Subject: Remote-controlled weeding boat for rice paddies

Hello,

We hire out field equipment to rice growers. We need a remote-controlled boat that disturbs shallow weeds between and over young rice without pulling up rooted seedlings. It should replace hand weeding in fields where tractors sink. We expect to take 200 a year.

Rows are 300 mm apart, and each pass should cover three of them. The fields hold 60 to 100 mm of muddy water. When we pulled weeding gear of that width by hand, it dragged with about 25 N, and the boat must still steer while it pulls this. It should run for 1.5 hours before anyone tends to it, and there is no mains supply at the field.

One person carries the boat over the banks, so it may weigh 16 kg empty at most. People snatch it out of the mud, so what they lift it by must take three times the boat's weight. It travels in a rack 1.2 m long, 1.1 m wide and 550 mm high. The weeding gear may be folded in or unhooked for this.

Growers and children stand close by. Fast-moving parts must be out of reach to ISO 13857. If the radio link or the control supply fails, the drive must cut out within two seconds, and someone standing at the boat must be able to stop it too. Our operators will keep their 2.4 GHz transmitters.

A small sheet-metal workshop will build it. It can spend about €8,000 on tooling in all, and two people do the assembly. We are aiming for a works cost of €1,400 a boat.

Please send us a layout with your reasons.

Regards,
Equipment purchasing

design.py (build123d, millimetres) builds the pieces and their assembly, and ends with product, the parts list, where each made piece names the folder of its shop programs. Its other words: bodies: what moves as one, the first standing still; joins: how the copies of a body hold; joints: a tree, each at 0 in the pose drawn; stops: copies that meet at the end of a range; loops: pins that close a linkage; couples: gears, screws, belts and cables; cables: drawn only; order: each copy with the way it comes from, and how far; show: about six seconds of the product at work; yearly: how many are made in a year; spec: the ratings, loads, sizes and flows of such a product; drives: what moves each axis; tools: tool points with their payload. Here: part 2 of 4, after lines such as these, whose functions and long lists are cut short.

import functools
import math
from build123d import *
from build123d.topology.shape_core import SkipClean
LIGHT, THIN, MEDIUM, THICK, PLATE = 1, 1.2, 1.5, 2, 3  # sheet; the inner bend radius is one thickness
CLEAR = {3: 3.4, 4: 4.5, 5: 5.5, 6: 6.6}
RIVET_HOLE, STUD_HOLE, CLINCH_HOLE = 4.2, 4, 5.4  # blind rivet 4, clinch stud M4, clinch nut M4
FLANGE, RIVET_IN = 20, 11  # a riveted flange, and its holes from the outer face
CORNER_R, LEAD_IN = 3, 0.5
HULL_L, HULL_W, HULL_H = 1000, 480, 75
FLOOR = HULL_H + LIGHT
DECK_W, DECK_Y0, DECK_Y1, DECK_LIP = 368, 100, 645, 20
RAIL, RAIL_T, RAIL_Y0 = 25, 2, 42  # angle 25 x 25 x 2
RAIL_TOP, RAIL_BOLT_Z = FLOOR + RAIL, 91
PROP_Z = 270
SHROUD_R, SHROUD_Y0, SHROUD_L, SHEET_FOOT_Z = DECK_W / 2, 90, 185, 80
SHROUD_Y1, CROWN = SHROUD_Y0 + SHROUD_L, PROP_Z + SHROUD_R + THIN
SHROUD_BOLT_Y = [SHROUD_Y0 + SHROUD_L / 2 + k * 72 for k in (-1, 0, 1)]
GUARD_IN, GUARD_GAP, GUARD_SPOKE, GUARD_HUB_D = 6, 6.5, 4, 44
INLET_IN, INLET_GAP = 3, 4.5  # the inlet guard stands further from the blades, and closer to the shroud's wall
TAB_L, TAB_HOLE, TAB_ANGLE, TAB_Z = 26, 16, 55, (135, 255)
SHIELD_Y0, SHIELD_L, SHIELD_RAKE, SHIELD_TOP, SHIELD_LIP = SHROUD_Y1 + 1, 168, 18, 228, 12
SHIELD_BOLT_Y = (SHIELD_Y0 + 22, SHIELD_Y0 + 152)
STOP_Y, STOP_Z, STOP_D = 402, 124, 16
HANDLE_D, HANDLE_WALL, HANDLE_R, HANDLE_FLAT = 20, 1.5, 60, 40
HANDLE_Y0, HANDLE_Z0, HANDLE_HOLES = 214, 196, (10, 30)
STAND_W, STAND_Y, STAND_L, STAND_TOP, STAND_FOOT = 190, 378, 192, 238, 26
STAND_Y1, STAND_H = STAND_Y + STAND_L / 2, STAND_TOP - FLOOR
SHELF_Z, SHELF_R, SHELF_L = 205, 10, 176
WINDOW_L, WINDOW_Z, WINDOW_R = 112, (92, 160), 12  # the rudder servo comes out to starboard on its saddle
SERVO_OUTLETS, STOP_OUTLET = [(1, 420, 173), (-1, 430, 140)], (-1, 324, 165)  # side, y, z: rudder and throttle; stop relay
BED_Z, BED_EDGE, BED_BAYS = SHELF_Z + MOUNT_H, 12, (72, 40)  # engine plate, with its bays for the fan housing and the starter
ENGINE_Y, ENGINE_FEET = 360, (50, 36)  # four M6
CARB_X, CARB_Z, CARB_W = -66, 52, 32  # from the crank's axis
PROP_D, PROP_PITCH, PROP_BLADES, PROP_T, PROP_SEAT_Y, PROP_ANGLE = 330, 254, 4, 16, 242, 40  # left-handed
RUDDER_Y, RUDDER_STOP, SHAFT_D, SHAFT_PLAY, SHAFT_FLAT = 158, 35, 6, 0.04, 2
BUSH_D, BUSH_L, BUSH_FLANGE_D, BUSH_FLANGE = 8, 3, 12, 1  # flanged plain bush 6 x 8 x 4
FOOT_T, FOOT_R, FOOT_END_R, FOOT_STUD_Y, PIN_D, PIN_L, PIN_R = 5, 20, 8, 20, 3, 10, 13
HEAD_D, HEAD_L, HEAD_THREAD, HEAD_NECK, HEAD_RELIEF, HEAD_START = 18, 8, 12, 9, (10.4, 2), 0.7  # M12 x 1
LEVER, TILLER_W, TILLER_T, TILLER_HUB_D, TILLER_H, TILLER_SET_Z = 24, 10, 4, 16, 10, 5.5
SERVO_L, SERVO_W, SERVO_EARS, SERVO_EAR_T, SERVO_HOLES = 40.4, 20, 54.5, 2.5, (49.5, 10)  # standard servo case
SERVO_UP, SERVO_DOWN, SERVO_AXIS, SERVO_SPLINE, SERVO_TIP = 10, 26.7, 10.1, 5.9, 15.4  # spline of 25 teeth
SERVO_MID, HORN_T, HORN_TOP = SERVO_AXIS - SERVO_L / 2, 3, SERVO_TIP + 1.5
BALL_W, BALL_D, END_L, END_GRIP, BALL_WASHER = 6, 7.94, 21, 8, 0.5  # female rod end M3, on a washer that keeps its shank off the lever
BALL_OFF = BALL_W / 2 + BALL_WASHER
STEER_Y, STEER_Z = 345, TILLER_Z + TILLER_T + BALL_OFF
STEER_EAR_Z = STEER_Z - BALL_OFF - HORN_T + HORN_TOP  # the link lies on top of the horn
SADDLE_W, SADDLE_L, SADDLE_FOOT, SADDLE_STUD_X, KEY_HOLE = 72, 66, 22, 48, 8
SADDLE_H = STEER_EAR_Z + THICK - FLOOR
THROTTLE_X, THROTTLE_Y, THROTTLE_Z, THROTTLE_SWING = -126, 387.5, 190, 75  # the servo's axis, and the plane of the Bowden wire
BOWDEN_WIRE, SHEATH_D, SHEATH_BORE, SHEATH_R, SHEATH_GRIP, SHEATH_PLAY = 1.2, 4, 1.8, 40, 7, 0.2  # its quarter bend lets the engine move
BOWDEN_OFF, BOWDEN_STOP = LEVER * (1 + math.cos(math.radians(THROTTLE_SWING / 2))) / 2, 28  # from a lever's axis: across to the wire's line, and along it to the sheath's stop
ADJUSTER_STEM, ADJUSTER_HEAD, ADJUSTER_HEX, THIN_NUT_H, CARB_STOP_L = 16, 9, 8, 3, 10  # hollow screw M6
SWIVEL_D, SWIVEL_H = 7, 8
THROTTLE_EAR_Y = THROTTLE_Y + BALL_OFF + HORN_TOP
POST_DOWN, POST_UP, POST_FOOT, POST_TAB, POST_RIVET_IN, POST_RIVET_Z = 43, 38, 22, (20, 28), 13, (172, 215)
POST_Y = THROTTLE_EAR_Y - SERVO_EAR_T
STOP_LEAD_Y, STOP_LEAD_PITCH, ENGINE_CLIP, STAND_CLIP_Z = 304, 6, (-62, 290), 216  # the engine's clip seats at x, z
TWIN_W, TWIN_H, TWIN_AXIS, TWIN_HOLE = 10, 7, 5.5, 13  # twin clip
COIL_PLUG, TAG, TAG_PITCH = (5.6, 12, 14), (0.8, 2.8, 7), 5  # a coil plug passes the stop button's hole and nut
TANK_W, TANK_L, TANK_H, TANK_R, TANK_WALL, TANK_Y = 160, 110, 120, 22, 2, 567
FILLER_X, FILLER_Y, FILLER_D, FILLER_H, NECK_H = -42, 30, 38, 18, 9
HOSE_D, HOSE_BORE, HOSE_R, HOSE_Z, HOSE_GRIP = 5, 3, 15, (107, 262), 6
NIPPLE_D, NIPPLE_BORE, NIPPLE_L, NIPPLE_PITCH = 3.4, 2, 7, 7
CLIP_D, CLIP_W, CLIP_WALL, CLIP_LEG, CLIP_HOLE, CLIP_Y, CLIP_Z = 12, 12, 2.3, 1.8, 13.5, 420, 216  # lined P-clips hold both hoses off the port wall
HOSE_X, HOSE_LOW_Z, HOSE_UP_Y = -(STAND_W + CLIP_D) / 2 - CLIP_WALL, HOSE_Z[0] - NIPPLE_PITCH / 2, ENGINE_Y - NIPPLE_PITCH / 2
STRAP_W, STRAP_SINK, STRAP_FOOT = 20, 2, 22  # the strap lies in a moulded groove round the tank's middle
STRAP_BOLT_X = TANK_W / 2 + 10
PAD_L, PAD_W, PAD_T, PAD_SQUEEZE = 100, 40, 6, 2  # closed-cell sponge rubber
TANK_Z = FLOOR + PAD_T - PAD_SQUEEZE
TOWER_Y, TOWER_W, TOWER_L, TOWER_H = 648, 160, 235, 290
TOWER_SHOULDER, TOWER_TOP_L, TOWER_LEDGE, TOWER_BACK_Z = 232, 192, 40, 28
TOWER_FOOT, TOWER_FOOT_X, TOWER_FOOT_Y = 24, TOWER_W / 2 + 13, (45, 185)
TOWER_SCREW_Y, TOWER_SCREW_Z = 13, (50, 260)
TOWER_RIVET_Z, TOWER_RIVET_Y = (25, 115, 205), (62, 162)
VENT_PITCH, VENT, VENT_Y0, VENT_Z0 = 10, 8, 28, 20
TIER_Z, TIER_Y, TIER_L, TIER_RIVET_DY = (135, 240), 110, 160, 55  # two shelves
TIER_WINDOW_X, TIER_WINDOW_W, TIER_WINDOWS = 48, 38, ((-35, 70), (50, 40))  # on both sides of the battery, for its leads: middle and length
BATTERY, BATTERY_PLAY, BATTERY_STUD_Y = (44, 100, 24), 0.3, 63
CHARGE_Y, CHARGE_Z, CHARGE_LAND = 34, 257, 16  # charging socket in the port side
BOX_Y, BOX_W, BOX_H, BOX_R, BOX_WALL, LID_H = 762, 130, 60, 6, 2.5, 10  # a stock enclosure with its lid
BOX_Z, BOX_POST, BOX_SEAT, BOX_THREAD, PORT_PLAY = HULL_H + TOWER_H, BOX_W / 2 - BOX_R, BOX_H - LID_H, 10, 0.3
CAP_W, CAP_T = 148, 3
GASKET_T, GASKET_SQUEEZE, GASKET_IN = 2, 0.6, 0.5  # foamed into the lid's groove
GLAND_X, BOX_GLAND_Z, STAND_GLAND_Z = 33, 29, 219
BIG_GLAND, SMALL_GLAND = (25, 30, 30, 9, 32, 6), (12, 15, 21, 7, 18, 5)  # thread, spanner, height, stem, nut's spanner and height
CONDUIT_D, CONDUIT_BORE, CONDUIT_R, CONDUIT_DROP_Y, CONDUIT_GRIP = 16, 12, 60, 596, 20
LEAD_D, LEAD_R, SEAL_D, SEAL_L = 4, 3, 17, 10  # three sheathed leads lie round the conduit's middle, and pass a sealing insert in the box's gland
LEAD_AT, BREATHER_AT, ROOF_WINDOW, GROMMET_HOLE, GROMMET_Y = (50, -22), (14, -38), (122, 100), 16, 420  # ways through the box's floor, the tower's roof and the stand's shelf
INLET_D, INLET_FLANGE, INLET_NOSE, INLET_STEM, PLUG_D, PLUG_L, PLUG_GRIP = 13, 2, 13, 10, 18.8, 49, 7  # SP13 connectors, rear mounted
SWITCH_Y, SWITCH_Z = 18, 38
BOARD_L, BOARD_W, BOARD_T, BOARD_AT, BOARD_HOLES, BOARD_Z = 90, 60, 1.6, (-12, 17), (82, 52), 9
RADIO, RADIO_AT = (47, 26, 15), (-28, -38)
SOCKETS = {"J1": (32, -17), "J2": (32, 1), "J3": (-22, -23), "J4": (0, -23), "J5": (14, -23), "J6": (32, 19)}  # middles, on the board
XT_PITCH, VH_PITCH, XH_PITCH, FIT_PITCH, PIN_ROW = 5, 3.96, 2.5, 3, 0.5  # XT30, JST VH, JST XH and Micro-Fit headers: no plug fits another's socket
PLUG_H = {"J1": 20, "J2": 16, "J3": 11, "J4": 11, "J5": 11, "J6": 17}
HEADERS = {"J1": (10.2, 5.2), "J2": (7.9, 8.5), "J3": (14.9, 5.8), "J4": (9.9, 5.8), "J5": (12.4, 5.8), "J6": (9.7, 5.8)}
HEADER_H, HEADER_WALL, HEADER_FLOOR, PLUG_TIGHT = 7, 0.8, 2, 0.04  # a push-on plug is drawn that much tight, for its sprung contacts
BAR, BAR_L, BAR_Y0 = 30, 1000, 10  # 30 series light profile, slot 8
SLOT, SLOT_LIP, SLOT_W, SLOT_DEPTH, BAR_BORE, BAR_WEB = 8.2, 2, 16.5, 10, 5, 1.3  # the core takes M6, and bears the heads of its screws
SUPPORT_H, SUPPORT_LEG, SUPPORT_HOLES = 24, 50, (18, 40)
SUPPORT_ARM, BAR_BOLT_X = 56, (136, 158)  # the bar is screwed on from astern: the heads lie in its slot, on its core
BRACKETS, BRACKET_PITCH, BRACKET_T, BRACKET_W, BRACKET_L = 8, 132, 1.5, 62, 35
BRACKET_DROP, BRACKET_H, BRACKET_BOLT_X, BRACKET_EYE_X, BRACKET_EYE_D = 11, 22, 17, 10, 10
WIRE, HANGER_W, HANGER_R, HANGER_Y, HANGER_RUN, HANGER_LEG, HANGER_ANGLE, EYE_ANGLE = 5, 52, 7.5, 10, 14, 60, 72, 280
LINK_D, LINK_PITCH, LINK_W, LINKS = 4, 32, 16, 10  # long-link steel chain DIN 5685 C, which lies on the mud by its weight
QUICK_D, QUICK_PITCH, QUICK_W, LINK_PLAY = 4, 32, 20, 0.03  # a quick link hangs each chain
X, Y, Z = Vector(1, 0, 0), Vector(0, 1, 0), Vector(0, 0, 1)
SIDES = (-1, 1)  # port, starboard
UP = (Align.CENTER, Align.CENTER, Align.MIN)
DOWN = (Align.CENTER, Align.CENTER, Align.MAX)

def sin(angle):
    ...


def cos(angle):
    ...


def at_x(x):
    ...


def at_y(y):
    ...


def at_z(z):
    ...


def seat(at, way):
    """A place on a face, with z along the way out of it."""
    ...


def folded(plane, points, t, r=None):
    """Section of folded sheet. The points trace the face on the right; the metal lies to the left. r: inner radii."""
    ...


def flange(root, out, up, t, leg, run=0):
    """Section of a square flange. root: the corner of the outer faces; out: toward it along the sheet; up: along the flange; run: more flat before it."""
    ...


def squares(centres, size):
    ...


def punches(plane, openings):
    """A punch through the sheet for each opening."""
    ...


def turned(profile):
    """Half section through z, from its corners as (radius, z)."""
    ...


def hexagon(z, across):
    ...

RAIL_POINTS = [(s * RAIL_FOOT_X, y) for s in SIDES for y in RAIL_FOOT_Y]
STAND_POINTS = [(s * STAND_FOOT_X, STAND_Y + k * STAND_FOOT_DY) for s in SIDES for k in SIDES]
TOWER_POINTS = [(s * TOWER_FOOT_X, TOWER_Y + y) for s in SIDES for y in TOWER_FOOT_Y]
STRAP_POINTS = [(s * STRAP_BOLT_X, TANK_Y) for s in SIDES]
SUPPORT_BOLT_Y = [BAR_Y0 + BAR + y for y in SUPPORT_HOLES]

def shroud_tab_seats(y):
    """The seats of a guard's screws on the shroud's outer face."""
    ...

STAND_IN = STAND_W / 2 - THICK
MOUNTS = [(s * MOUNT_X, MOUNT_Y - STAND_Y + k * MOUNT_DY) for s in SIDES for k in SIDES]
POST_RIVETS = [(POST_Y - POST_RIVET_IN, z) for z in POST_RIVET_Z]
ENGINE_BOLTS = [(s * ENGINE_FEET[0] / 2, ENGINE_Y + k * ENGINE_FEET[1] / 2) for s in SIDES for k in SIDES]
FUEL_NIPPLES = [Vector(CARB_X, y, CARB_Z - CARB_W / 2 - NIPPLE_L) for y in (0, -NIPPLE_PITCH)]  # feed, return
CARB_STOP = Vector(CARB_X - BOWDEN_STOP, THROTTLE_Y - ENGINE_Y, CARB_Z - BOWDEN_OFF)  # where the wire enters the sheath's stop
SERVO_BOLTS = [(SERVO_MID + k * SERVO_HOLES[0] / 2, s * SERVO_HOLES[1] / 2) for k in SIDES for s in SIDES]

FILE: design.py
def make_stop_pin():  # spring pin ISO 8752, as pressed in
    with BuildPart() as body:
        Cylinder(PIN_D / 2, PIN_L, align=UP)
        chamfer(body.edges().filter_by(GeomType.CIRCLE), 0.3)
        Hole(PIN_D / 2 - 0.6)
        with Locations((0, -PIN_D / 2)):
            Box(0.36, PIN_D, PIN_L, align=UP, mode=Mode.SUBTRACT)
    return body.part


def make_rudder_head():
    r, relief, wide = HEAD_THREAD / 2, HEAD_RELIEF[0] / 2, HEAD_RELIEF[1]
    with BuildPart() as head:
        revolve(turned([(0, -HEAD_L), (HEAD_D / 2, -HEAD_L), (HEAD_D / 2, 0), (relief, 0), (relief, wide), (r, wide), (r, HEAD_NECK - HEAD_START), (r - HEAD_START, HEAD_NECK), (0, HEAD_NECK)]), Axis.Z)
        Hole(CLEAR[6] / 2)
        with Locations(seat((0, 0, -HEAD_L), -Z)):
            CounterSinkHole(BUSH_D / 2, BUSH_D / 2 + LEAD_IN, BUSH_L + 1, 90)  # H7
    return head.part


def tiller_outline():
    with BuildSketch() as outline:
        SlotCenterPoint((LEVER / 2, 0), (LEVER, 0), TILLER_W)
        Circle(TILLER_HUB_D / 2)
        fillet(outline.vertices().filter_by(lambda v: 1 < v.X < TILLER_HUB_D / 2), 6)
    return outline.sketch


def make_tiller():
    with BuildPart() as tiller:
        extrude(tiller_outline(), amount=TILLER_T)
        Cylinder(TILLER_HUB_D / 2, TILLER_H, align=UP)
        with Locations((0, 0, TILLER_H)):
            CounterSinkHole(SHAFT_D / 2, SHAFT_D / 2 + LEAD_IN, counter_sink_angle=90)  # H7
        with Locations((LEVER, 0)):
            Hole(1.5)  # M3
        with Locations(seat((0, 0, TILLER_SET_Z), -X)):
            Cylinder(2, TILLER_HUB_D, align=UP, mode=Mode.SUBTRACT)  # M4
    return tiller.part


def make_rudder_bush():
    with BuildPart() as bush:
        Cylinder(BUSH_D / 2, BUSH_L, align=DOWN)
        Cylinder(BUSH_FLANGE_D / 2, BUSH_FLANGE, align=UP)
        Hole(SHAFT_D / 2 + 0.02)
    return bush.part


def servo_window(plane):
    """The cut-out and screw holes of a standard servo, about its output."""
    with BuildSketch(plane) as window:
        with Locations((SERVO_MID, 0)):
            RectangleRounded(SERVO_L + 0.5, SERVO_W + 0.5, 1)
        with Locations(*SERVO_BOLTS):
            Circle(CLEAR[4] / 2)
    return window.sketch


def make_servo_saddle():  # the rudder servo hangs in it head down
    half, out = SADDLE_W / 2, SADDLE_W / 2 + SADDLE_FOOT
    with BuildPart() as saddle:
        hat = [(-out, 0), (THICK - half, 0), (THICK - half, SADDLE_H - THICK), (half - THICK, SADDLE_H - THICK), (half - THICK, 0), (out, 0)]
        extrude(folded(Plane.XZ, hat, THICK), amount=SADDLE_L / 2, both=True)
        extrude(servo_window(Plane((0, SERVO_MID, SADDLE_H), x_dir=-Y, z_dir=-Z)), amount=THICK, dir=-Z, mode=Mode.SUBTRACT)
        with Locations(*[(s * SADDLE_STUD_X, 0) for s in SIDES]):
            Hole(CLEAR[4] / 2)
        with Locations((LEVER, SERVO_MID)):  # the link's screw comes out upward
            Hole(KEY_HOLE / 2)
    return saddle.part


def make_servo_post():  # an angle on the stand's port wall, level with the throttle servo's axis; its tab holds the wire's adjuster
    axis, (tab_w, tab_l) = THROTTLE_X + STAND_W / 2, POST_TAB
    line = axis - BOWDEN_OFF
    with BuildPart() as post:
        extrude(folded(at_z(-POST_DOWN), [(0, -POST_FOOT), (0, 0), (line - tab_w / 2, 0)], THICK), amount=POST_DOWN + POST_UP - 2 * THICK, dir=Z)
        fillet(post.edges().filter_by(Axis.Y).group_by(Axis.X)[0].sort_by(Axis.Z)[0], CORNER_R)
        extrude(flange((line, 0, POST_UP), Z, -Y, THICK, tab_l), amount=tab_w / 2, both=True)
        fillet(post.edges().filter_by(Axis.Z).group_by(Axis.Y)[0], CORNER_R)
        extrude(servo_window(Plane((axis, 0, 0), x_dir=Z, z_dir=-Y)), amount=THICK, dir=-Y, mode=Mode.SUBTRACT)
        with Locations((line, THROTTLE_Y - POST_Y, POST_UP)):
            Hole(CLEAR[6] / 2, THICK)
        with Locations(*[seat((0, y - POST_Y, z - THROTTLE_Z), X) for y, z in POST_RIVETS]):
            Hole(RIVET_HOLE / 2, THICK)
    return post.part


def make_servo_case():
    with BuildPart() as case:
        with Locations((SERVO_MID, 0, -SERVO_DOWN)):
            Box(SERVO_L, SERVO_W, SERVO_UP + SERVO_DOWN, align=UP)
        fillet(case.edges().filter_by(Axis.Z), 1)
        with BuildSketch():
            with Locations((SERVO_MID, 0)):
                RectangleRounded(SERVO_EARS, SERVO_W, 1.6)
            with Locations(*SERVO_BOLTS):
                Circle(2.2, mode=Mode.SUBTRACT)
        extrude(amount=SERVO_EAR_T)
        with Locations((0, 0, SERVO_UP)):
            Cylinder(6.5, 1.6, align=UP)
        with Locations((0, 0, SERVO_UP + 1.6)):
            Hole(SERVO_SPLINE / 2 + 0.03, 8)
    return case.part


def spline(z):
    with BuildSketch(at_z(z)) as teeth:
        Polygon(*[((SERVO_SPLINE / 2 - 0.3 * (k % 2)) * cos(7.2 * k), (SERVO_SPLINE / 2 - 0.3 * (k % 2)) * sin(7.2 * k)) for k in range(50)], align=None)
    return teeth.sketch


def make_servo_output():
    with BuildPart() as output:
        with Locations((0, 0, SERVO_UP - 6.3)):
            Cylinder(SERVO_SPLINE / 2, 8.3, align=UP)
        extrude(spline(SERVO_UP + 2), amount=SERVO_TIP - SERVO_UP - 2)
        with Locations((0, 0, SERVO_TIP)):
            Hole(1.5, 6)  # M3
    return output.part


def make_servo_horn():
    with BuildPart() as horn:
        with BuildSketch(at_z(HORN_TOP)):
            SlotCenterPoint((LEVER / 2, 0), (LEVER, 0), 8)
            with Locations((LEVER, 0)):
                Circle(1.5, mode=Mode.SUBTRACT)  # M3
        extrude(amount=-HORN_T)
        with Locations((0, 0, HORN_TOP)):
            Cylinder(5.5, HORN_TOP - SERVO_UP - 2.1, align=DOWN)
        extrude(spline(SERVO_TIP), amount=-4, mode=Mode.SUBTRACT)
        Hole(CLEAR[3] / 2)
    return horn.part


def make_rod_end():  # the bore runs along y, the shank points to -z
    with BuildPart() as end:
        Cylinder(6, 4.5, rotation=(90, 0, 0))
        with Locations((0, 0, -END_L)):
            Cylinder(3.25, END_L - 5, align=UP)
        extrude(hexagon(-END_L, 7), amount=3)
        with Locations((0, 0, -END_L)):
            Hole(1.5, 10)  # M3
        Sphere(BALL_D / 2 + 0.03, mode=Mode.SUBTRACT)
    return end.part


def make_rod_end_ball():
    with BuildPart() as ball:
        Sphere(BALL_D / 2)
        Box(BALL_D, BALL_W, BALL_D, mode=Mode.INTERSECT)
        Cylinder(1.5, BALL_W, rotation=(90, 0, 0), mode=Mode.SUBTRACT)
    return ball.part


ROD_D, ROD_THREAD = 3, 14
STEER_ROD_L = STEER_Y - RUDDER_Y - 2 * (END_L - END_GRIP)


def make_rudder_pushrod():  # threaded M3 at both ends
    with BuildPart() as rod:
        Cylinder(ROD_D / 2, STEER_ROD_L, align=UP)
    return rod.part


def make_wire_swivel():  # it stands on a lever; its barrel turns on its stem and clamps the wire by a screw; drawn as one
    with BuildPart() as swivel:
        Cylinder(SWIVEL_D / 2, SWIVEL_H, align=UP)
        chamfer(swivel.edges().group_by(Axis.Z)[-1], LEAD_IN)
        Cylinder(1.5, HORN_T, align=DOWN)  # M3
        with Locations(seat((0, 0, BALL_OFF), Y)):
            Hole(SHEATH_BORE / 2)
        extrude(hexagon(SWIVEL_H, 2), amount=-2, mode=Mode.SUBTRACT)
    return swivel.part


def make_wire_adjuster():  # the wire leaves its tip at z = 0
    with BuildPart() as adjuster:
        Cylinder(3, ADJUSTER_STEM, align=UP)  # M6
        chamfer(adjuster.edges().group_by(Axis.Z)[0], LEAD_IN)
        extrude(hexagon(ADJUSTER_STEM, ADJUSTER_HEX), amount=ADJUSTER_HEAD)
        with Locations((0, 0, ADJUSTER_STEM + ADJUSTER_HEAD)):
            CounterBoreHole(SHEATH_BORE / 2, (SHEATH_D + SHEATH_PLAY) / 2, SHEATH_GRIP)
    return adjuster.part


WIRE_ENTRY, WIRE_EXIT = CARB_STOP + (0, ENGINE_Y, PROP_Z), Vector(THROTTLE_X - BOWDEN_OFF, THROTTLE_Y, THROTTLE_Z + BOWDEN_STOP)
SHEATH_KNEE = Vector(WIRE_EXIT.X, THROTTLE_Y, WIRE_ENTRY.Z)


def make_throttle_sheath():  # the wire's pull seats it in both stops
    return hose([WIRE_ENTRY - X * (CARB_STOP_L - SHEATH_GRIP), SHEATH_KNEE, WIRE_EXIT + Z * (ADJUSTER_STEM + ADJUSTER_HEAD - SHEATH_GRIP)], SHEATH_D, SHEATH_BORE, SHEATH_R)


def make_coil_plug():  # it seats on the coil at z = 0
    with BuildPart() as plug:
        Box(*COIL_PLUG, align=UP)
        fillet(plug.edges().filter_by(Axis.Z), 1.5)
        with GridLocations(0, TAG_PITCH, 1, 2):
            Box(TAG[0] - PLUG_TIGHT, TAG[1] - PLUG_TIGHT, TAG[2], align=UP, mode=Mode.SUBTRACT)
    return plug.part


def make_lead_clip():  # it lies on z = 0, with its leg toward +x; two leads along y are pressed into it
    with BuildPart() as clip:
        with BuildSketch():
            SlotCenterPoint((TWIN_HOLE / 2, 0), (TWIN_HOLE, 0), TWIN_W)
            with Locations((TWIN_HOLE, 0)):
                Circle(RIVET_HOLE / 2, mode=Mode.SUBTRACT)
        extrude(amount=THICK)
        Box(STOP_LEAD_PITCH + 2 * LEAD_D, TWIN_W, TWIN_H, align=UP)
        with Locations(*[seat((s * STOP_LEAD_PITCH / 2, 0, TWIN_AXIS), Y) for s in SIDES]):
            Hole(LEAD_D / 2)
    return clip.part


# ---------------------------------------------------------------- Fuel tank

def strap_line(plane, grow):
    """The tank's section under its strap, grown all round."""
    with BuildSketch(plane) as section:
        with Locations((0, TANK_H / 2 - TANK_R)):
            RectangleRounded(TANK_W + 2 * (grow - STRAP_SINK), TANK_H + 2 * (grow - STRAP_SINK + TANK_R), TANK_R - STRAP_SINK + grow)
    return section.sketch


def make_fuel_tank():
    with BuildPart() as tank:
        Box(TANK_W, TANK_L, TANK_H, align=UP)
        fillet(tank.edges(), TANK_R)
        extrude(strap_line(Plane.XZ, 5) - strap_line(Plane.XZ, 0), amount=STRAP_W / 2 + 0.3, both=True, mode=Mode.SUBTRACT)
        with Locations((FILLER_X, FILLER_Y, TANK_H + NECK_H)):
            Cylinder(FILLER_D / 2 - 3, NECK_H + 6, align=DOWN)
        with BuildPart(mode=Mode.SUBTRACT) as room:
            with Locations((0, 0, TANK_H / 2)):
                Box(*(size - 2 * (TANK_WALL + STRAP_SINK) for size in (TANK_W, TANK_L, TANK_H)))
            fillet(room.edges(), TANK_R - TANK_WALL - STRAP_SINK)
        with Locations((FILLER_X, FILLER_Y, TANK_H + NECK_H)):
            Hole(FILLER_D / 2 - 5, NECK_H + 12)
    return tank.part


CAP_NIPPLES = [Vector(-FILLER_D / 2 - NIPPLE_L, y, FILLER_H - 5) for y in (-NIPPLE_PITCH / 2, NIPPLE_PITCH / 2)]  # feed, return


def make_fuel_cap():  # its screw ring turns round the centre that carries the nipples, pickup pipe and filter; drawn as one, without the thread
    feed, deep = CAP_NIPPLES[0], TANK_H - 10
    with BuildPart() as cap:
        with Locations((0, 0, 2)):
            Cylinder(FILLER_D / 2, FILLER_H - 2, align=UP)
        fillet(cap.edges().group_by(Axis.Z)[-1], 2)
        with PolarLocations(FILLER_D / 2 + 1, 10, start_angle=-120, angular_range=240, endpoint=True):
            Cylinder(2, FILLER_H, align=UP, mode=Mode.SUBTRACT)
        with Locations(*[seat(at, X) for at in CAP_NIPPLES]):
            Cylinder(NIPPLE_D / 2, NIPPLE_L + 2, align=UP)
        Cylinder(FILLER_D / 2 - 3, NECK_H, align=UP, mode=Mode.SUBTRACT)
        with Locations((0, feed.Y, NECK_H)):
            Cylinder(2, deep, align=DOWN)
        with Locations((0, feed.Y, NECK_H - deep)):
            Cylinder(5, 12)
        with Locations(*[seat(at, X) for at in CAP_NIPPLES]):
            Cylinder(NIPPLE_BORE / 2, 1 - feed.X, align=UP, mode=Mode.SUBTRACT)
        with Locations(*[(-0.3, at.Y, at.Z + 0.5) for at in CAP_NIPPLES]):
            Cylinder(NIPPLE_BORE / 2 - 0.1, TANK_H + FILLER_H, align=DOWN, mode=Mode.SUBTRACT)
        with Locations((8, 0, 0)):  # vent
            Hole(0.5)
    return cap.part


def hose_way(k):
    """From a nipple on the cap, low along the port side and up the stand's wall, to its nipple on the carburettor."""
    cap, carb = Vector(FILLER_X, TANK_Y + FILLER_Y, TANK_Z + TANK_H) + CAP_NIPPLES[k], Vector(0, ENGINE_Y, PROP_Z) + FUEL_NIPPLES[k]
    out, low, high = HOSE_X, HOSE_Z[0] - k * NIPPLE_PITCH, HOSE_Z[1]
    return [cap + X * HOSE_GRIP, Vector(out, cap.Y, cap.Z), Vector(out, cap.Y, low), Vector(out, carb.Y, low), Vector(out, carb.Y, high), Vector(carb.X, carb.Y, high), carb + Z * HOSE_GRIP]


def hose(way, d=HOSE_D, bore=HOSE_BORE, r=HOSE_R):
    with BuildPart() as tube:
        with BuildLine():
            FilletPolyline(*way, radius=r)
        with BuildSketch(Plane(way[0], z_dir=way[1] - way[0])):
            Circle(d / 2)
            Circle(bore / 2, mode=Mode.SUBTRACT)
        sweep()
    return tube.part


def make_feed_hose():
    return hose(hose_way(0))


def make_return_hose():
    return hose(hose_way(1))


def make_hose_clip():
    with BuildPart() as clip:
        Cylinder(HOSE_D / 2 + 0.5, 3)
        Hole(HOSE_D / 2 - 0.1)
    return clip.part


def make_hose_holder():  # P-clip, with band and liner drawn as one; it lies on z = 0, with its leg toward +x
    with BuildPart() as clip:
        with BuildSketch():
            SlotCenterPoint((CLIP_HOLE / 2, 0), (CLIP_HOLE, 0), CLIP_W)
            Rectangle(CLIP_W, CLIP_W, align=(Align.MAX, Align.CENTER), mode=Mode.SUBTRACT)
            with Locations((CLIP_HOLE, 0)):
                Circle(2.65, mode=Mode.SUBTRACT)
        extrude(amount=CLIP_LEG)
        with BuildSketch(Plane.XZ):
            with Locations((0, CLIP_D / 2 + CLIP_WALL)):
                Circle(CLIP_D / 2 + CLIP_WALL - 0.1)
                Circle(CLIP_D / 2, mode=Mode.SUBTRACT)
        extrude(amount=CLIP_W / 2 + 1.2, both=True)
    return clip.part


def make_tank_strap():
    half, top, r = TANK_W / 2 - STRAP_SINK, TANK_Z + TANK_H - STRAP_SINK - FLOOR, TANK_R - STRAP_SINK
    with BuildPart() as strap:
        hat = [(-half - STRAP_FOOT, 0), (-half, 0), (-half, top), (half, top), (half, 0), (half + STRAP_FOOT, 0)]
        extrude(folded(Plane.XZ, hat, THICK, [THICK, r, r, THICK]), amount=STRAP_W / 2, both=True)
        with Locations(*[(s * STRAP_BOLT_X, 0) for s in SIDES]):
            Hole(CLEAR[6] / 2)
    return strap.part


def make_rubber_pad():
    with BuildPart() as pad:
        with BuildSketch():
            RectangleRounded(PAD_L, PAD_W, CORNER_R)
        extrude(amount=PAD_T)
    return pad.part


# ---------------------------------------------------------------- Tower; its pieces stand about its aft foot on the deck

TOWER_IN = TOWER_W / 2 - THIN
FRONT_RIVETS = [(TOWER_L - RIVET_IN, z) for z in TOWER_RIVET_Z] + [(y, TOWER_H - RIVET_IN) for y in TOWER_RIVET_Y]
TIER_RIVETS = [[(TIER_Y + k * TIER_RIVET_DY, z - RIVET_IN) for k in SIDES] for z in TIER_Z]
BOX_POSTS = [(s * BOX_POST, k * BOX_POST) for s in SIDES for k in SIDES]
BATTERY_STUDS = [(0, k * BATTERY_STUD_Y) for k in SIDES]


def tower_side(side):
    gap = 2 * THIN
    corners = [(gap, gap), (TOWER_L - gap, gap), (TOWER_L - gap, TOWER_SHOULDER - 1), (TOWER_TOP_L - 1, TOWER_H - gap), (gap, TOWER_H - gap)]
    slope = (TOWER_L - TOWER_TOP_L) / (TOWER_H - TOWER_SHOULDER)
    vents = [(y, z) for y in range(VENT_Y0, TOWER_L - FLANGE - VENT // 2, VENT_PITCH) for z in range(VENT_Z0, TOWER_H - FLANGE - VENT // 2, VENT_PITCH)
             if y < TOWER_L - FLANGE - slope * (z - TOWER_SHOULDER) and all(abs(z - tier + FLANGE / 2) > VENT_PITCH for tier in TIER_Z)
             and (side > 0 or max(abs(y - CHARGE_Y), abs(z - CHARGE_Z)) > CHARGE_LAND)]
    with BuildPart() as wall:
        with BuildSketch(at_x(side * TOWER_IN)):
            Polygon(*corners, align=None)
            with Locations(*FRONT_RIVETS, *TIER_RIVETS[0], *TIER_RIVETS[1]):
                Circle(RIVET_HOLE / 2, mode=Mode.SUBTRACT)
            with Locations(*[(TOWER_SCREW_Y, z) for z in TOWER_SCREW_Z]):
                Circle(CLINCH_HOLE / 2, mode=Mode.SUBTRACT)
            if side < 0:
                with Locations((CHARGE_Y, CHARGE_Z)):
                    Circle((INLET_D + PORT_PLAY) / 2, mode=Mode.SUBTRACT)
        extrude(amount=THIN, dir=X * side)
        extrude(flange((side * TOWER_IN, gap, 0), -Z, X * side, THIN, TOWER_FOOT + THIN), amount=TOWER_L - 2 * gap, dir=Y)
        with Locations(*[(side * TOWER_FOOT_X, y) for y in TOWER_FOOT_Y]):
            Hole(CLEAR[6] / 2)
        with SkipClean():
            add(punches(at_x(side * TOWER_IN), squares(vents, VENT)), mode=Mode.SUBTRACT)
    return wall.part


def make_port_tower_side():
    return tower_side(-1)


def make_starboard_tower_side():
    return tower_side(1)


def make_tower_front():
    low = 3 * THIN
    with BuildPart() as front:
        hood = [(TOWER_L, low), (TOWER_L, TOWER_SHOULDER), (TOWER_TOP_L, TOWER_H), (TOWER_LEDGE + 1, TOWER_H)]
        extrude(folded(Plane.YZ, hood, THIN), amount=TOWER_IN - 2 * THIN, both=True)
        for s in SIDES:
            extrude(flange((s * TOWER_IN, TOWER_L, low), X * s, -Y, THIN, FLANGE), amount=TOWER_RIVET_Z[-1] + 10 - low, dir=Z)
            extrude(flange((s * TOWER_IN, TOWER_LEDGE + 1, TOWER_H), X * s, -Z, THIN, FLANGE), amount=TOWER_RIVET_Y[-1] + 10 - TOWER_LEDGE, dir=Y)
        with Locations(*[seat((0, y, z), X) for y, z in FRONT_RIVETS]):
            Hole(RIVET_HOLE / 2)
        with BuildSketch(at_z(TOWER_H)):  # the control box covers the window
            with Locations((0, BOX_Y - TOWER_Y)):
                RectangleRounded(*ROOF_WINDOW, WINDOW_R)
                with Locations(*BOX_POSTS):
                    Circle(CLEAR[4] / 2)
        extrude(amount=-THIN, mode=Mode.SUBTRACT)
    return front.part


def make_tower_back():  # comes off only to change the battery
    with BuildPart() as back:
        extrude(folded(Plane.YZ, [(TOWER_LEDGE, TOWER_H), (0, TOWER_H), (0, TOWER_BACK_Z)], THIN), amount=TOWER_IN, both=True)
        for s in SIDES:
            extrude(flange((s * (TOWER_W / 2 + THIN), 0, TOWER_BACK_Z), X * s, Y, THIN, FLANGE + 1), amount=TOWER_H - TOWER_BACK_Z - 8, dir=Z)
        with Locations(*[seat((0, TOWER_SCREW_Y, z), X) for z in TOWER_SCREW_Z]):
            Hole(CLEAR[4] / 2)
    return back.part


def make_tower_shelf():  # about the middle of its top
    with BuildPart() as shelf:
        extrude(folded(Plane.XZ, [(TOWER_IN, -FLANGE), (TOWER_IN, 0), (-TOWER_IN, 0), (-TOWER_IN, -FLANGE)], THIN), amount=TIER_L / 2, both=True)
        with Locations(*[seat((0, k * TIER_RIVET_DY, -RIVET_IN), X) for k in SIDES]):
            Hole(RIVET_HOLE / 2)
        with Locations(*BATTERY_STUDS):
            Hole(STUD_HOLE / 2)
        with BuildSketch():
            for y, length in TIER_WINDOWS:
                with Locations(*[(s * TIER_WINDOW_X, y) for s in SIDES]):
                    RectangleRounded(TIER_WINDOW_W, length, 2 * CORNER_R)
        extrude(amount=-THIN, mode=Mode.SUBTRACT)
    return shelf.part


def make_battery():
    with BuildPart() as pack:
        Box(*BATTERY, align=UP)
        fillet(pack.edges(), 2)
    return pack.part


def panel_connector():  # SP13, rear mounted: its flange seats behind the panel at z = 0, and its nose comes out toward -z for the nut and the plug
    with BuildPart() as inlet:
        Cylinder(INLET_D / 2, INLET_NOSE, align=DOWN)
        chamfer(inlet.edges().group_by(Axis.Z)[0], LEAD_IN)
        Cylinder(INLET_D / 2, INLET_STEM, align=UP)
        Cylinder(9.75, INLET_FLANGE, align=UP)
    return inlet.part


def panel_nut():
    return hex_nut(INLET_D, 17, 3)


def cable_plug():  # SP13
    with BuildPart() as plug:
        Cylinder(PLUG_D / 2, 16, align=DOWN)  # screw ring
        Cylinder(8, PLUG_L, align=DOWN)
        fillet(plug.edges().group_by(Axis.Z)[0], 3)
        Hole(INLET_D / 2, PLUG_GRIP + 1)
    return plug.part


def make_charge_cap():
    with BuildPart() as cap:
        Cylinder(PLUG_D / 2, PLUG_GRIP + 3, align=DOWN)
        fillet(cap.edges().group_by(Axis.Z)[0], 1.5)
        Hole(INLET_D / 2, PLUG_GRIP + 1)
    return cap.part


def make_battery_clamp():  # about the shelf's top; it presses the pack on its pad
    side, end, top = BATTERY[0] / 2 + BATTERY_PLAY, BATTERY[1] / 2 + BATTERY_PLAY, PAD_T - PAD_SQUEEZE + BATTERY[2]
    with BuildPart() as clamp:
        hat = [(-end - STRAP_FOOT, 0), (-end, 0), (-end, top), (end, top), (end, 0), (end + STRAP_FOOT, 0)]
        extrude(folded(Plane.YZ, hat, THIN), amount=side - THIN, both=True)
        for s in SIDES:
            extrude(flange((s * (side + THIN), 0, top + THIN), X * s, -Z, THIN, SHIELD_LIP), amount=STRAP_W / 2, both=True)
        with Locations(*BATTERY_STUDS):
            Hole(CLEAR[4] / 2)
    return clamp.part


# ---------------------------------------------------------------- Control box

BOARD_BOLTS = [(s * BOARD_HOLES[0] / 2, k * BOARD_HOLES[1] / 2) for s in SIDES for k in SIDES]
BOX_PORTS = [(Plane((GLAND_X, -BOX_W / 2, BOX_GLAND_Z), x_dir=X, z_dir=-Y).location, BIG_GLAND[0]), (Plane((BOX_W / 2, SWITCH_Y, SWITCH_Z), x_dir=Y, z_dir=X).location, SMALL_GLAND[0]),
             (seat((*LEAD_AT, 0), -Z), INLET_D), (seat((*BREATHER_AT, 0), -Z), SMALL_GLAND[0])]  # conduit, main switch, battery inlet, breather


def box_mouth(z, grow):
    """The opening between the box's walls and corner posts, grown all round."""
    with BuildSketch(at_z(z)) as mouth:
        Rectangle(BOX_W + 2 * (grow - BOX_WALL), BOX_W + 2 * (grow - BOX_WALL))
        with GridLocations(BOX_W, BOX_W, 2, 2):
            RectangleRounded(2 * (2 * BOX_R + 1 - grow), 2 * (2 * BOX_R + 1 - grow), BOX_R - grow, mode=Mode.SUBTRACT)
    return mouth.sketch


def gasket_ring(z):
    return box_mouth(z, BOX_WALL - GASKET_IN) - box_mouth(z, GASKET_IN)


def make_control_box():  # its supplier drills the ports; its draft is left off
    with BuildPart() as box:
        with BuildSketch():
            RectangleRounded(BOX_W, BOX_W, BOX_R)
        extrude(amount=BOX_SEAT)
        fillet(box.edges().group_by(Axis.Z)[0], 1.5)
        extrude(box_mouth(BOX_WALL, 0), amount=BOX_H, mode=Mode.SUBTRACT)
        with Locations(*[seat((x, y, z), way) for x, y in BOX_POSTS for z, way in ((0, -Z), (BOX_SEAT, Z))]):
            Hole(2, BOX_THREAD)  # M4, blind and outside the seal
        for port, d in BOX_PORTS:
            with Locations(port):
                Hole((d + PORT_PLAY) / 2, BOX_WALL + 1)
    return box.part


def make_box_lid():  # it seats on z = 0
    with BuildPart() as lid:
        with BuildSketch():
            RectangleRounded(BOX_W, BOX_W, BOX_R)
            with Locations(*BOX_POSTS):
                Circle(CLEAR[4] / 2, mode=Mode.SUBTRACT)
        extrude(amount=LID_H)
        chamfer(lid.faces().sort_by(Axis.Z)[0].outer_wire().edges(), 0.3)
        extrude(box_mouth(0, 0), amount=LID_H - BOX_WALL, mode=Mode.SUBTRACT)
        extrude(gasket_ring(0), amount=GASKET_T - GASKET_SQUEEZE, dir=Z, mode=Mode.SUBTRACT)
    return lid.part


def make_cap_gasket():
    with BuildPart() as gasket:
        extrude(gasket_ring(-GASKET_SQUEEZE), amount=GASKET_T, dir=Z)
    return gasket.part


def make_board_post():
    with BuildPart() as post:
        Cylinder(7, 1.5, align=UP)
        Cylinder(3.5, BOARD_Z - BOX_WALL, align=UP)
        with Locations((0, 0, BOARD_Z - BOX_WALL)):
            Hole(1.5, 5.5)  # M3
    return post.part


def make_breather():  # it seats on z = 0; its membrane lets air through and no water
    with BuildPart() as vent:
        extrude(hexagon(0, 17), amount=6)
        Cylinder(SMALL_GLAND[0] / 2, SMALL_GLAND[3], align=DOWN)
    return vent.part


def make_tower_cap():  # it shades the box; plastic, so that the aerials work under it
    with BuildPart() as cap:
        with BuildSketch():
            RectangleRounded(CAP_W, CAP_W, 9)
            with Locations(*BOX_POSTS):
                Circle(CLEAR[4] / 2, mode=Mode.SUBTRACT)
        extrude(amount=CAP_T)
    return cap.part


def make_control_board():
    with BuildPart() as board:
        with BuildSketch():
            Rectangle(BOARD_L, BOARD_W)
            with Locations(*BOARD_BOLTS):
                Circle(1.6, mode=Mode.SUBTRACT)
            for socket, pitch, d in (("J1", XT_PITCH, 1.8), ("J2", VH_PITCH, 1.7)):
                with Locations(*[(SOCKETS[socket][0] + s * pitch / 2, SOCKETS[socket][1] + PIN_ROW) for s in SIDES]):
                    Circle(d / 2, mode=Mode.SUBTRACT)
        extrude(amount=BOARD_T)
    return board.part

def header(socket):
    """A header on the board, keyed by a slot in its wall."""
    long, wide = HEADERS[socket]
    with BuildPart() as body:
        Box(long, wide, HEADER_H, align=UP)
        add(lead_plug(socket, PLUG_TIGHT), mode=Mode.SUBTRACT)
    return body.part


def lead_plug(socket, less=0):
    """The plug of a header, as it sits in it."""
    long, wide = (size - less for size in HEADERS[socket])
    with BuildPart() as body:
        with Locations((0, 0, HEADER_FLOOR)):
            Box(long - 2 * HEADER_WALL, wide - 2 * HEADER_WALL, PLUG_H[socket] - HEADER_FLOOR, align=UP)
            with Locations((0, (HEADER_WALL - wide) / 2)):
                Box(3, HEADER_WALL + less, PLUG_H[socket] - HEADER_FLOOR - 1, align=UP)
    return body.part


def make_battery_socket():  # XT30
    return header("J1")


def make_battery_lead_plug():
    return lead_plug("J1")


def make_power_socket():  # JST VH, 2 ways
    return header("J2")


def make_power_lead_plug():
    return lead_plug("J2")


def make_radio_socket():  # JST XH, 5 ways
    return header("J3")


def make_radio_lead_plug():
    return lead_plug("J3")


def make_servo_socket():  # JST XH, 3 ways
    return header("J4")


def make_servo_lead_plug():
    return lead_plug("J4")


def make_throttle_socket():  # JST XH, 4 ways
    return header("J5")


def make_throttle_lead_plug():
    return lead_plug("J5")


def make_magneto_socket():  # Micro-Fit 3.0, 2 ways
    return header("J6")


def make_magneto_lead_plug():
    return lead_plug("J6")


def make_receiver():
    with BuildPart() as receiver:
        Box(*RADIO, align=UP)
        fillet(receiver.edges().filter_by(Axis.Z), 2)
        with Locations((4 - RADIO[0] / 2, 0, RADIO[2] - 1)):  # two aerials in a V, square to each other
            with Locations(*[Rot(45 * s, 0, 0) * Pos(2 * s, 0, 0) for s in SIDES]):
                Cylinder(0.8, 31, align=UP)
    return receiver.part


def make_main_switch():  # its case seats behind the wall at z = 0
    with BuildPart() as switch:
        Box(29, 17.5, 20, align=DOWN)
        Cylinder(6, 12, align=UP)  # M12 x 1
        with Locations((-9.5, 0, -20), (0, 0, -20)):
            Box(0.8, 6.3, 8, align=DOWN)
        with Locations(Location((0, 0, 8), (0, 10, 0))):
            Cone(1.8, 2.4, 19, align=UP)
    return switch.part


def make_switch_nut():
    with BuildPart() as nut:
        extrude(hexagon(0, 14), amount=2)
        Hole(6)
    return nut.part


def make_stop_button():  # its collar seats on the panel at z = 0
    with BuildPart() as body:
        Cylinder(10, 5, align=UP)
        Cylinder(STOP_D / 2, 28, align=DOWN)  # M16 x 1; its lead is potted in, and ends in a coil plug
        with Locations((0, 0, 5)):
            Hole(5.55, 12)
    return body.part


def make_stop_button_head():
    with BuildPart() as head:
        with Locations((0, 0, 9)):
            Cylinder(12, 8, align=UP)
        fillet(head.edges().group_by(Axis.Z)[-1], 5)
        with Locations((0, 0, -3)):
            Cylinder(5.5, 12, align=UP)
    return head.part


def make_stop_button_nut():
    with BuildPart() as nut:
        extrude(hexagon(0, 19), amount=2.5)
        Hole(STOP_D / 2)
    return nut.part


def gland(size, bore):
    """Body, seal and dome nut as one, seated on z = 0."""
    thread, across, high, stem = size[:4]
    with BuildPart() as body:
        Cylinder(0.48 * across, high, align=UP)
        fillet(body.edges().group_by(Axis.Z)[-1], 0.15 * across)
        extrude(hexagon(1, across), amount=0.2 * high)
        extrude(hexagon(0.2 * high + 2, across), amount=0.35 * high)
        Cylinder(thread / 2, stem, align=DOWN)
        Hole(bore / 2)
    return body.part


def gland_nut(size):
    with BuildPart() as nut:
        extrude(hexagon(0, size[4]), amount=size[5])
        Hole(size[0] / 2)
    return nut.part


def make_conduit_gland():
    return gland(BIG_GLAND, CONDUIT_D - 0.4)  # drawn tightened on the hose


def make_conduit_gland_nut():
    return gland_nut(BIG_GLAND)


def make_lead_gland_nut():  # on the breather
    return gland_nut(SMALL_GLAND)


CONDUIT_TOP = Vector(GLAND_X, BOX_Y - BOX_W / 2 - BIG_GLAND[2] + CONDUIT_GRIP, BOX_Z + BOX_GLAND_Z)
CONDUIT_END = Vector(GLAND_X, STAND_Y1 + BIG_GLAND[2] - CONDUIT_GRIP, STAND_GLAND_Z)
LEADS = [(LEAD_R * cos(angle), LEAD_R * sin(angle)) for angle in (210, 330, 90)]  # rudder, throttle, stop: to starboard and up from the conduit's middle


def make_conduit():  # its corrugations are left off
    end, drop = CONDUIT_END - CONDUIT_TOP, CONDUIT_DROP_Y - CONDUIT_TOP.Y
    with BuildPart() as conduit:
        with BuildLine(Plane.YZ):
            FilletPolyline((0, 0), (drop, 0), (drop, end.Z), (end.Y, end.Z), radius=CONDUIT_R)
        with BuildSketch(Plane.XZ):
            Circle(CONDUIT_D / 2)
            Circle(CONDUIT_BORE / 2, mode=Mode.SUBTRACT)
        sweep()
    return conduit.part


def make_conduit_seal():  # pushed into the gland's stem from inside the box, which squeezes it on the leads
    with BuildPart() as insert:
        with BuildSketch(Plane.XZ):
            Circle(SEAL_D / 2)
            with Locations(*LEADS):
                Circle(LEAD_D / 2, mode=Mode.SUBTRACT)
        extrude(amount=SEAL_L)
    return insert.part


def make_stand_grommet():
    with BuildPart() as ring:
        Cylinder(GROMMET_HOLE / 2 + 2, 2, align=UP)
        fillet(ring.edges().group_by(Axis.Z)[-1], 0.8)
        Cylinder(GROMMET_HOLE / 2, THICK, align=DOWN)
        with Locations((0, 0, -THICK)):  # tapered lip, which springs out behind the panel
            Cone(GROMMET_HOLE / 2 - 0.5, GROMMET_HOLE / 2 + 0.8, 2, align=DOWN)
        Hole(GROMMET_HOLE / 2 - 2)
    return ring.part


# ---------------------------------------------------------------- Tool bar and chains

def bar_section():
    face, under, floor, web = BAR / 2, BAR / 2 - SLOT_LIP, BAR / 2 - SLOT_DEPTH, BAR_WEB * cos(45)
    half = [(face, SLOT / 2), (under, SLOT / 2), (under, SLOT_W / 2), (SLOT_W / 2 + web, SLOT_W / 2), (floor, floor - web)]
    hollow = face - SLOT_W / 2 - 2 * BAR_WEB
    with BuildSketch() as section:
        RectangleRounded(BAR, BAR, 2)
        with PolarLocations(0, 4):
            Polygon(*half, *[(u, -v) for u, v in half[::-1]], align=None, mode=Mode.SUBTRACT)
        Circle(BAR_BORE / 2, mode=Mode.SUBTRACT)
        with GridLocations(face + SLOT_W / 2, face + SLOT_W / 2, 2, 2):
            RectangleRounded(hollow, hollow, 0.7, mode=Mode.SUBTRACT)
    return section.sketch


def make_tool_bar():
    with BuildPart() as bar:
        extrude(Plane.YZ * bar_section(), amount=BAR_L / 2, both=True)
        with Locations(*[seat((s * x, 0, 0), Y) for s in SIDES for x in BAR_BOLT_X]):
            Hole(CLEAR[4] / 2)
    return bar.part


def make_bar_support():  # about its outer corner: one leg runs along the rail, one along the bar
    with BuildPart() as support:
        extrude(folded(Plane.XY, [(-SUPPORT_ARM, 0), (0, 0), (0, SUPPORT_LEG)], PLATE), amount=SUPPORT_H / 2, both=True)
        with Locations(*[seat((0, y, 0), X) for y in SUPPORT_HOLES]):
            Hole(CLEAR[5] / 2, PLATE)
        with Locations(*[seat((x + RAIL_T - DECK_W / 2, 0, 0), Y) for x in BAR_BOLT_X]):
            Hole(CLINCH_HOLE / 2, PLATE)
    return support.part


def make_chain_bracket():  # about the middle of its screws, on the bar's aft face
    with BuildPart() as bracket:
        extrude(flange((0, 0, -BRACKET_DROP), Y, Z, BRACKET_T, BRACKET_H), amount=BRACKET_W / 2, both=True)
        with BuildSketch(at_z(-BRACKET_DROP)) as shelf:
            with Locations((0, -2 * BRACKET_T)):
                Rectangle(BRACKET_W, BRACKET_L - 2 * BRACKET_T, align=(Align.CENTER, Align.MAX))
            fillet(shelf.vertices().group_by(Axis.Y)[0], CORNER_R)
            with Locations(*[(s * BRACKET_EYE_X, BRACKET_EYE_D + 3 - BRACKET_L) for s in SIDES]):  # spare eyes
                Circle(BRACKET_EYE_D / 2, mode=Mode.SUBTRACT)
        extrude(amount=BRACKET_T)
        with Locations(*[seat((s * BRACKET_BOLT_X, 0, 0), Y) for s in SIDES]):
            Hole(CLEAR[5] / 2, BRACKET_T)
    return bracket.part


def hanger_leg():
    """One leg in (y, z) from the cross wire: where it turns down, where its eye begins, and the eye's middle."""
    knee = Vector(-HANGER_R - HANGER_RUN, 0)
    shin = knee + Vector(-sin(HANGER_ANGLE), cos(HANGER_ANGLE) - 1) * HANGER_R
    ankle = shin + Vector(-cos(HANGER_ANGLE), -sin(HANGER_ANGLE)) * HANGER_LEG
    return knee, ankle, ankle + Vector(-sin(HANGER_ANGLE), cos(HANGER_ANGLE)) * HANGER_R


def make_chain_hanger():  # about the middle of its cross wire
    knee, ankle, _ = hanger_leg()
    with BuildPart() as hanger:
        with BuildLine(mode=Mode.PRIVATE) as path:
            FilletPolyline((0, 0), (HANGER_W / 2, 0), (HANGER_W / 2, knee.X), radius=HANGER_R)
        with BuildLine(mode=Mode.PRIVATE) as leg:
            bend = JernArc(knee, (-1, 0), HANGER_R, HANGER_ANGLE)
            shin = Line(bend @ 1, ankle)
            JernArc(ankle, shin % 1, HANGER_R, -EYE_ANGLE)
        with BuildSketch(Plane.YZ):
            Circle(WIRE / 2)
        sweep(path=Wire([*path.edges(), *(at_x(HANGER_W / 2) * edge for edge in leg.edges())]))
        mirror(about=Plane.YZ)
    return hanger.part


def oval_link(d, pitch, wide):
    """A link in the xy plane; it runs from the inside of one end, at the origin, to -y."""
    with BuildPart() as link:
        with BuildSketch(mode=Mode.PRIVATE) as middle:
            with Locations((0, -pitch / 2)):
                SlotOverall(pitch + d, wide - d, rotation=90)
        with BuildSketch(at_y(-pitch / 2)):
            with Locations(((wide - d) / 2, 0)):
                Circle(d / 2)
        sweep(path=middle.wire())
    return link.part


def make_chain():  # its first link stands upright
    link = oval_link(LINK_D, LINK_PITCH, LINK_W).solid()
    return Part([Location((0, -k * (LINK_PITCH - LINK_PLAY), 0), (0, 90 * (1 - k % 2), 0)) * link for k in range(LINKS)])


def make_quick_link():
    with BuildPart() as link:
        add(oval_link(QUICK_D, QUICK_PITCH, QUICK_W))
        with BuildSketch(at_y(-QUICK_PITCH / 2)):  # the screwed gate
            with Locations(((QUICK_W - QUICK_D) / 2, 0)):
                RegularPolygon(3, 6, major_radius=False)
        extrude(amount=6, both=True)
    return link.part


# ---------------------------------------------------------------- Standard fasteners

def socket_screw(d, length, head, high, key, button):
    with BuildPart() as screw:
        Cylinder(head / 2, high, align=UP)
        if button:
            chamfer(screw.edges().group_by(Axis.Z)[-1], 0.65 * high)
        Cylinder(d / 2, length, align=DOWN)
        chamfer(screw.edges().group_by(Axis.Z)[0], 0.1 * d)
        extrude(hexagon(high, key), amount=-0.55 * high, mode=Mode.SUBTRACT)
    return screw.part


def button_screw(d, length):  # ISO 7380
    return socket_screw(d, length, *{3: (5.7, 1.65, 2), 4: (7.6, 2.2, 2.5), 5: (9.5, 2.75, 3), 6: (10.5, 3.3, 4)}[d], True)


def cap_screw(d, length):  # ISO 4762
    return socket_screw(d, length, *{3: (5.5, 3, 2.5), 4: (7, 4, 3)}[d], False)


def hex_nut(d, across, high, collar=0):
    with BuildPart() as nut:
        extrude(hexagon(0, across), amount=high)
        if collar:
            Cylinder(0.47 * across, collar, align=UP)
        Hole(d / 2)
    return nut.part


def lock_nut(d):  # ISO 10511
    return hex_nut(d, *{4: (7, 3.2, 5), 5: (8, 4.7, 6.2), 6: (10, 5.2, 7)}[d])


def pin(d, length, bore=0, align=UP):
    with BuildPart() as body:
        Cylinder(d / 2, length, align=align)
        if bore:
            Hole(bore / 2)
    return body.part


def make_set_screw():
    with BuildPart() as screw:
        Cylinder(2, 6, align=DOWN)
        chamfer(screw.edges().group_by(Axis.Z)[0], 0.48)
        extrude(hexagon(0, 2), amount=-2.3, mode=Mode.SUBTRACT)
    return screw.part


def make_clinch_nut():
    with BuildPart() as nut:
        Cylinder(3.95, 2, align=UP)
        Cylinder(CLINCH_HOLE / 2, 0.9, align=DOWN)
        Hole(2)
    return nut.part


def blind_rivet(grip):
    with BuildPart() as rivet:
        revolve(turned([(0, 0.5), (1.2, 0.5), (1.2, 1.7), (2.7, 1.4), (4.2, 0.6), (4.2, 0), (2, 0), (2, -grip), (2.9, -grip - 0.3), (2.9, -grip - 2), (1.8, -grip - 4), (0, -grip - 4)]), Axis.Z)
    return rivet.part


def make_hammer_nut():  # the slot runs along x
    with BuildPart() as nut:
        Box(7.8, 16, 4.2, align=DOWN)
        chamfer(nut.edges().filter_by(Axis.X).group_by(Axis.Z)[0], 1.8)
        Box(7.8, 7.8, 1.6, align=UP)
        Hole(2.5)
    return nut.part


# ---------------------------------------------------------------- Places

STAND = Pos(0, STAND_Y, FLOOR)
ENGINE = Pos(0, ENGINE_Y, PROP_Z)
ROTOR = Location((0, PROP_SEAT_Y, PROP_Z), (90, 0, PROP_ANGLE))
TANK = Pos(0, TANK_Y, TANK_Z)
FILLER = TANK * Pos(FILLER_X, FILLER_Y, TANK_H)
HOSE_CLIPS = [seat(hose_way(k)[end] - way * HOSE_GRIP / 2, way) for k in (0, 1) for end, way in ((0, X), (-1, Z))]
TOWER = Pos(0, TOWER_Y, HULL_H)
TIERS = [TOWER * Pos(0, TIER_Y, z) for z in TIER_Z]
PACK = TIERS[0] * Pos(0, 0, PAD_T - PAD_SQUEEZE)
INLET = Pos(LEAD_AT[0], BOX_Y + LEAD_AT[1], BOX_Z + BOX_WALL)
CHARGE = TOWER * seat((-TOWER_IN, CHARGE_Y, CHARGE_Z), X)
*SERVO_PORTS, STOP_PORT = [seat((s * STAND_IN, y, z), X * -s) for s, y, z in (*SERVO_OUTLETS, STOP_OUTLET)]
PLUGGED = Pos(0, 0, PLUG_GRIP - INLET_NOSE)
MOUNT_SEATS = [Location((x, STAND_Y + y, SHELF_Z), (0, 0, 90)) for x, y in MOUNTS]
LEAD_CLIPS = [Plane((x, STOP_LEAD_Y, z), x_dir=Y, z_dir=-X).location for x, z in (ENGINE_CLIP, (-STAND_W / 2, STAND_CLIP_Z))]
POST_TOP = Pos(WIRE_EXIT.X, THROTTLE_Y, THROTTLE_Z + POST_UP)
HOSE_HOLDERS = [Plane((-STAND_W / 2, y, z), x_dir=leg, z_dir=-X).location for y, z, leg in ((HOSE_UP_Y, CLIP_Z, -Y), (CLIP_Y, HOSE_LOW_Z, Z))]
BOX = Pos(0, BOX_Y, BOX_Z)
BOARD = BOX * Pos(*BOARD_AT, BOARD_Z)
RECEIVER = BOX * Pos(*RADIO_AT, BOX_WALL)
SWITCH = BOX * BOX_PORTS[1][0] * Pos(0, 0, -BOX_WALL)
STOP = Plane((-SHROUD_R - MEDIUM, STOP_Y, STOP_Z), x_dir=Y, z_dir=-X).location
GLANDS = [BOX * BOX_PORTS[0][0], Plane((GLAND_X, STAND_Y1, STAND_GLAND_Z), x_dir=Z, z_dir=Y).location]
GUARDS = [Pos(0, SHROUD_Y0 + GUARD_IN, PROP_Z), Location((0, SHROUD_Y1 - INLET_IN, PROP_Z), (0, 0, 180))]
STEER_SERVO = Plane((0, STEER_Y, STEER_EAR_Z), x_dir=-Y, z_dir=-Z).location
THROTTLE_SERVO = Plane((THROTTLE_X, THROTTLE_EAR_Y, THROTTLE_Z), x_dir=Z, z_dir=-Y).location
SERVOS = [STEER_SERVO, THROTTLE_SERVO]
HORNS = [Plane(servo.position, x_dir=way, z_dir=Plane(servo).z_dir).location for servo, way in zip(SERVOS, (X, -X))]
TILLER_PIN, STEER_PIN = Vector(LEVER, RUDDER_Y, STEER_Z), Vector(LEVER, STEER_Y, STEER_Z)
THROTTLE_AXIS, CARB_AXIS = Vector(THROTTLE_X, THROTTLE_Y, THROTTLE_Z), Vector(CARB_X, THROTTLE_Y, PROP_Z + CARB_Z)
THROTTLE_PIN, CARB_PIN = THROTTLE_AXIS - X * LEVER, CARB_AXIS - Z * LEVER  # both throttle levers stand square to the wire
SWIVELS = [Plane(pin_at - way * BALL_OFF, x_dir=arm, z_dir=way).location for pin_at, arm, way in ((THROTTLE_PIN, -X, -Y), (CARB_PIN, -Z, Y))]
ROD_ENDS = [Plane(at, x_dir=Z.cross(way), z_dir=way).location for at, way in ((STEER_PIN, Y), (TILLER_PIN, -Y))]
BRACKET_PLACES = [Pos((k - (BRACKETS - 1) / 2) * BRACKET_PITCH, BAR_Y0, RAIL_BOLT_Z) for k in range(BRACKETS)]
HANGER = Pos(0, -HANGER_Y, -BRACKET_DROP - WIRE / 2)
EYES = [(bracket * HANGER).position + Vector(s * HANGER_W / 2, hanger_leg()[2].X, hanger_leg()[2].Y) for bracket in BRACKET_PLACES for s in SIDES]
EYE_BEARS = HANGER_R - WIRE / 2 - LINK_PLAY  # from an eye's middle to the inside of its wire
PIVOT = EYE_BEARS - QUICK_D / 2
CHAIN_AT = EYE_BEARS + QUICK_PITCH - LINK_PLAY
LAST_BOW = CHAIN_AT + (LINKS - 1) * (LINK_PITCH - LINK_PLAY) + LINK_D - LINK_W / 2
TRAIL = math.degrees(math.asin((EYES[0].Z - LINK_W / 2) / LAST_BOW))  # each chain slopes so that its last upright link meets the mud
TRAILS = [Location(eye, (TRAIL, 0, 0)) for eye in EYES]


def behind(place, depth):
    """The seat on the far side of a stack that is so deep."""
    return place * Location((0, 0, -depth), (180, 0, 0))


def both_sides(place, x, spots):
    return [place * seat((s * x, y, z), X * s) for s in SIDES for y, z in spots]


ORIGIN = Location()
shroud_bolts = both_sides(ORIGIN, SHROUD_R + THIN, [(y, RAIL_BOLT_Z) for y in SHROUD_BOLT_Y])
shield_bolts = both_sides(ORIGIN, SHROUD_R + MEDIUM, [(y, RAIL_BOLT_Z) for y in SHIELD_BOLT_Y])
support_bolts = both_sides(ORIGIN, DECK_W / 2, [(y, RAIL_BOLT_Z) for y in SUPPORT_BOLT_Y])
crown_nuts = [Pos(0, HANDLE_Y0 + y, CROWN + 2 * HANDLE_WALL) for y in HANDLE_HOLES]
handle_nuts = [seat((0, STAND_Y1 - THICK, HANDLE_Z0 + z), -Y) for z in HANDLE_HOLES]
bar_bolts = [seat((s * x, BAR_Y0 + SLOT_DEPTH, RAIL_BOLT_Z), -Y) for s in SIDES for x in BAR_BOLT_X]
bar_nuts = [behind(at, BAR - SLOT_DEPTH + PLATE) for at in bar_bolts]
bracket_bolts = [bracket * seat((s * BRACKET_BOLT_X, -BRACKET_T, 0), -Y) for bracket in BRACKET_PLACES for s in SIDES]
steer_bolts = [behind(STEER_SERVO * Pos(x, y), THICK) for x, y in SERVO_BOLTS]
throttle_bolts = [THROTTLE_SERVO * Pos(x, y, SERVO_EAR_T + THICK) for x, y in SERVO_BOLTS]
link_pins = {"steer horn": seat(STEER_PIN, Z), "tiller": seat(TILLER_PIN, Z)}
back_screws = both_sides(TOWER, TOWER_W / 2 + THIN, [(TOWER_SCREW_Y, z) for z in TOWER_SCREW_Z])

# Each standard part's seats, by the joint that they belong to.
# Screws in tapped holes and plain nuts get medium thread locker; at the control box, a grade that doesn't craze plastics.
SEATS = {
    "Hull screw": {"rails": [Pos(x, y, FLOOR + RAIL_T) for x, y in RAIL_POINTS], "stand": [Pos(x, y, FLOOR + THICK) for x, y in STAND_POINTS],
                   "tower": [Pos(x, y, HULL_H + THIN) for x, y in TOWER_POINTS], "strap": [Pos(x, y, FLOOR + THICK) for x, y in STRAP_POINTS]},
    "Engine screw": {"engine": [seat((x, y, BED_Z), -Z) for x, y in ENGINE_BOLTS]},
    "Frame screw": {"shroud": shroud_bolts, "shields": shield_bolts, "supports": support_bolts,
                    "crown": [behind(nut, 2 * HANDLE_WALL + THIN + 0.06) for nut in crown_nuts], "handle": [behind(nut, 2 * HANDLE_WALL + THICK) for nut in handle_nuts]},
    "Frame nut": {"shroud": [behind(bolt, THIN + RAIL_T) for bolt in shroud_bolts], "shields": [behind(bolt, MEDIUM + RAIL_T) for bolt in shield_bolts],
                  "supports": [behind(bolt, RAIL_T + PLATE) for bolt in support_bolts], "crown": crown_nuts, "handle": handle_nuts},
    "Bar screw": {"brackets": bracket_bolts},
    "Hammer nut": {"brackets": [Plane(bolt.position + Y * (BRACKET_T + SLOT_LIP), x_dir=X, z_dir=-Y).location for bolt in bracket_bolts]},
    "Through screw": {"bar": bar_bolts},
    "Cover screw": {"outlet": [GUARDS[0] * at for at in shroud_tab_seats(TAB_HOLE)], "inlet": [GUARDS[1] * at for at in shroud_tab_seats(TAB_HOLE)], "back": back_screws,
                    "box": [BOX * seat((x, y, -THIN), -Z) for x, y in BOX_POSTS], "clip": [LEAD_CLIPS[0] * Pos(TWIN_HOLE, 0, THICK)]},
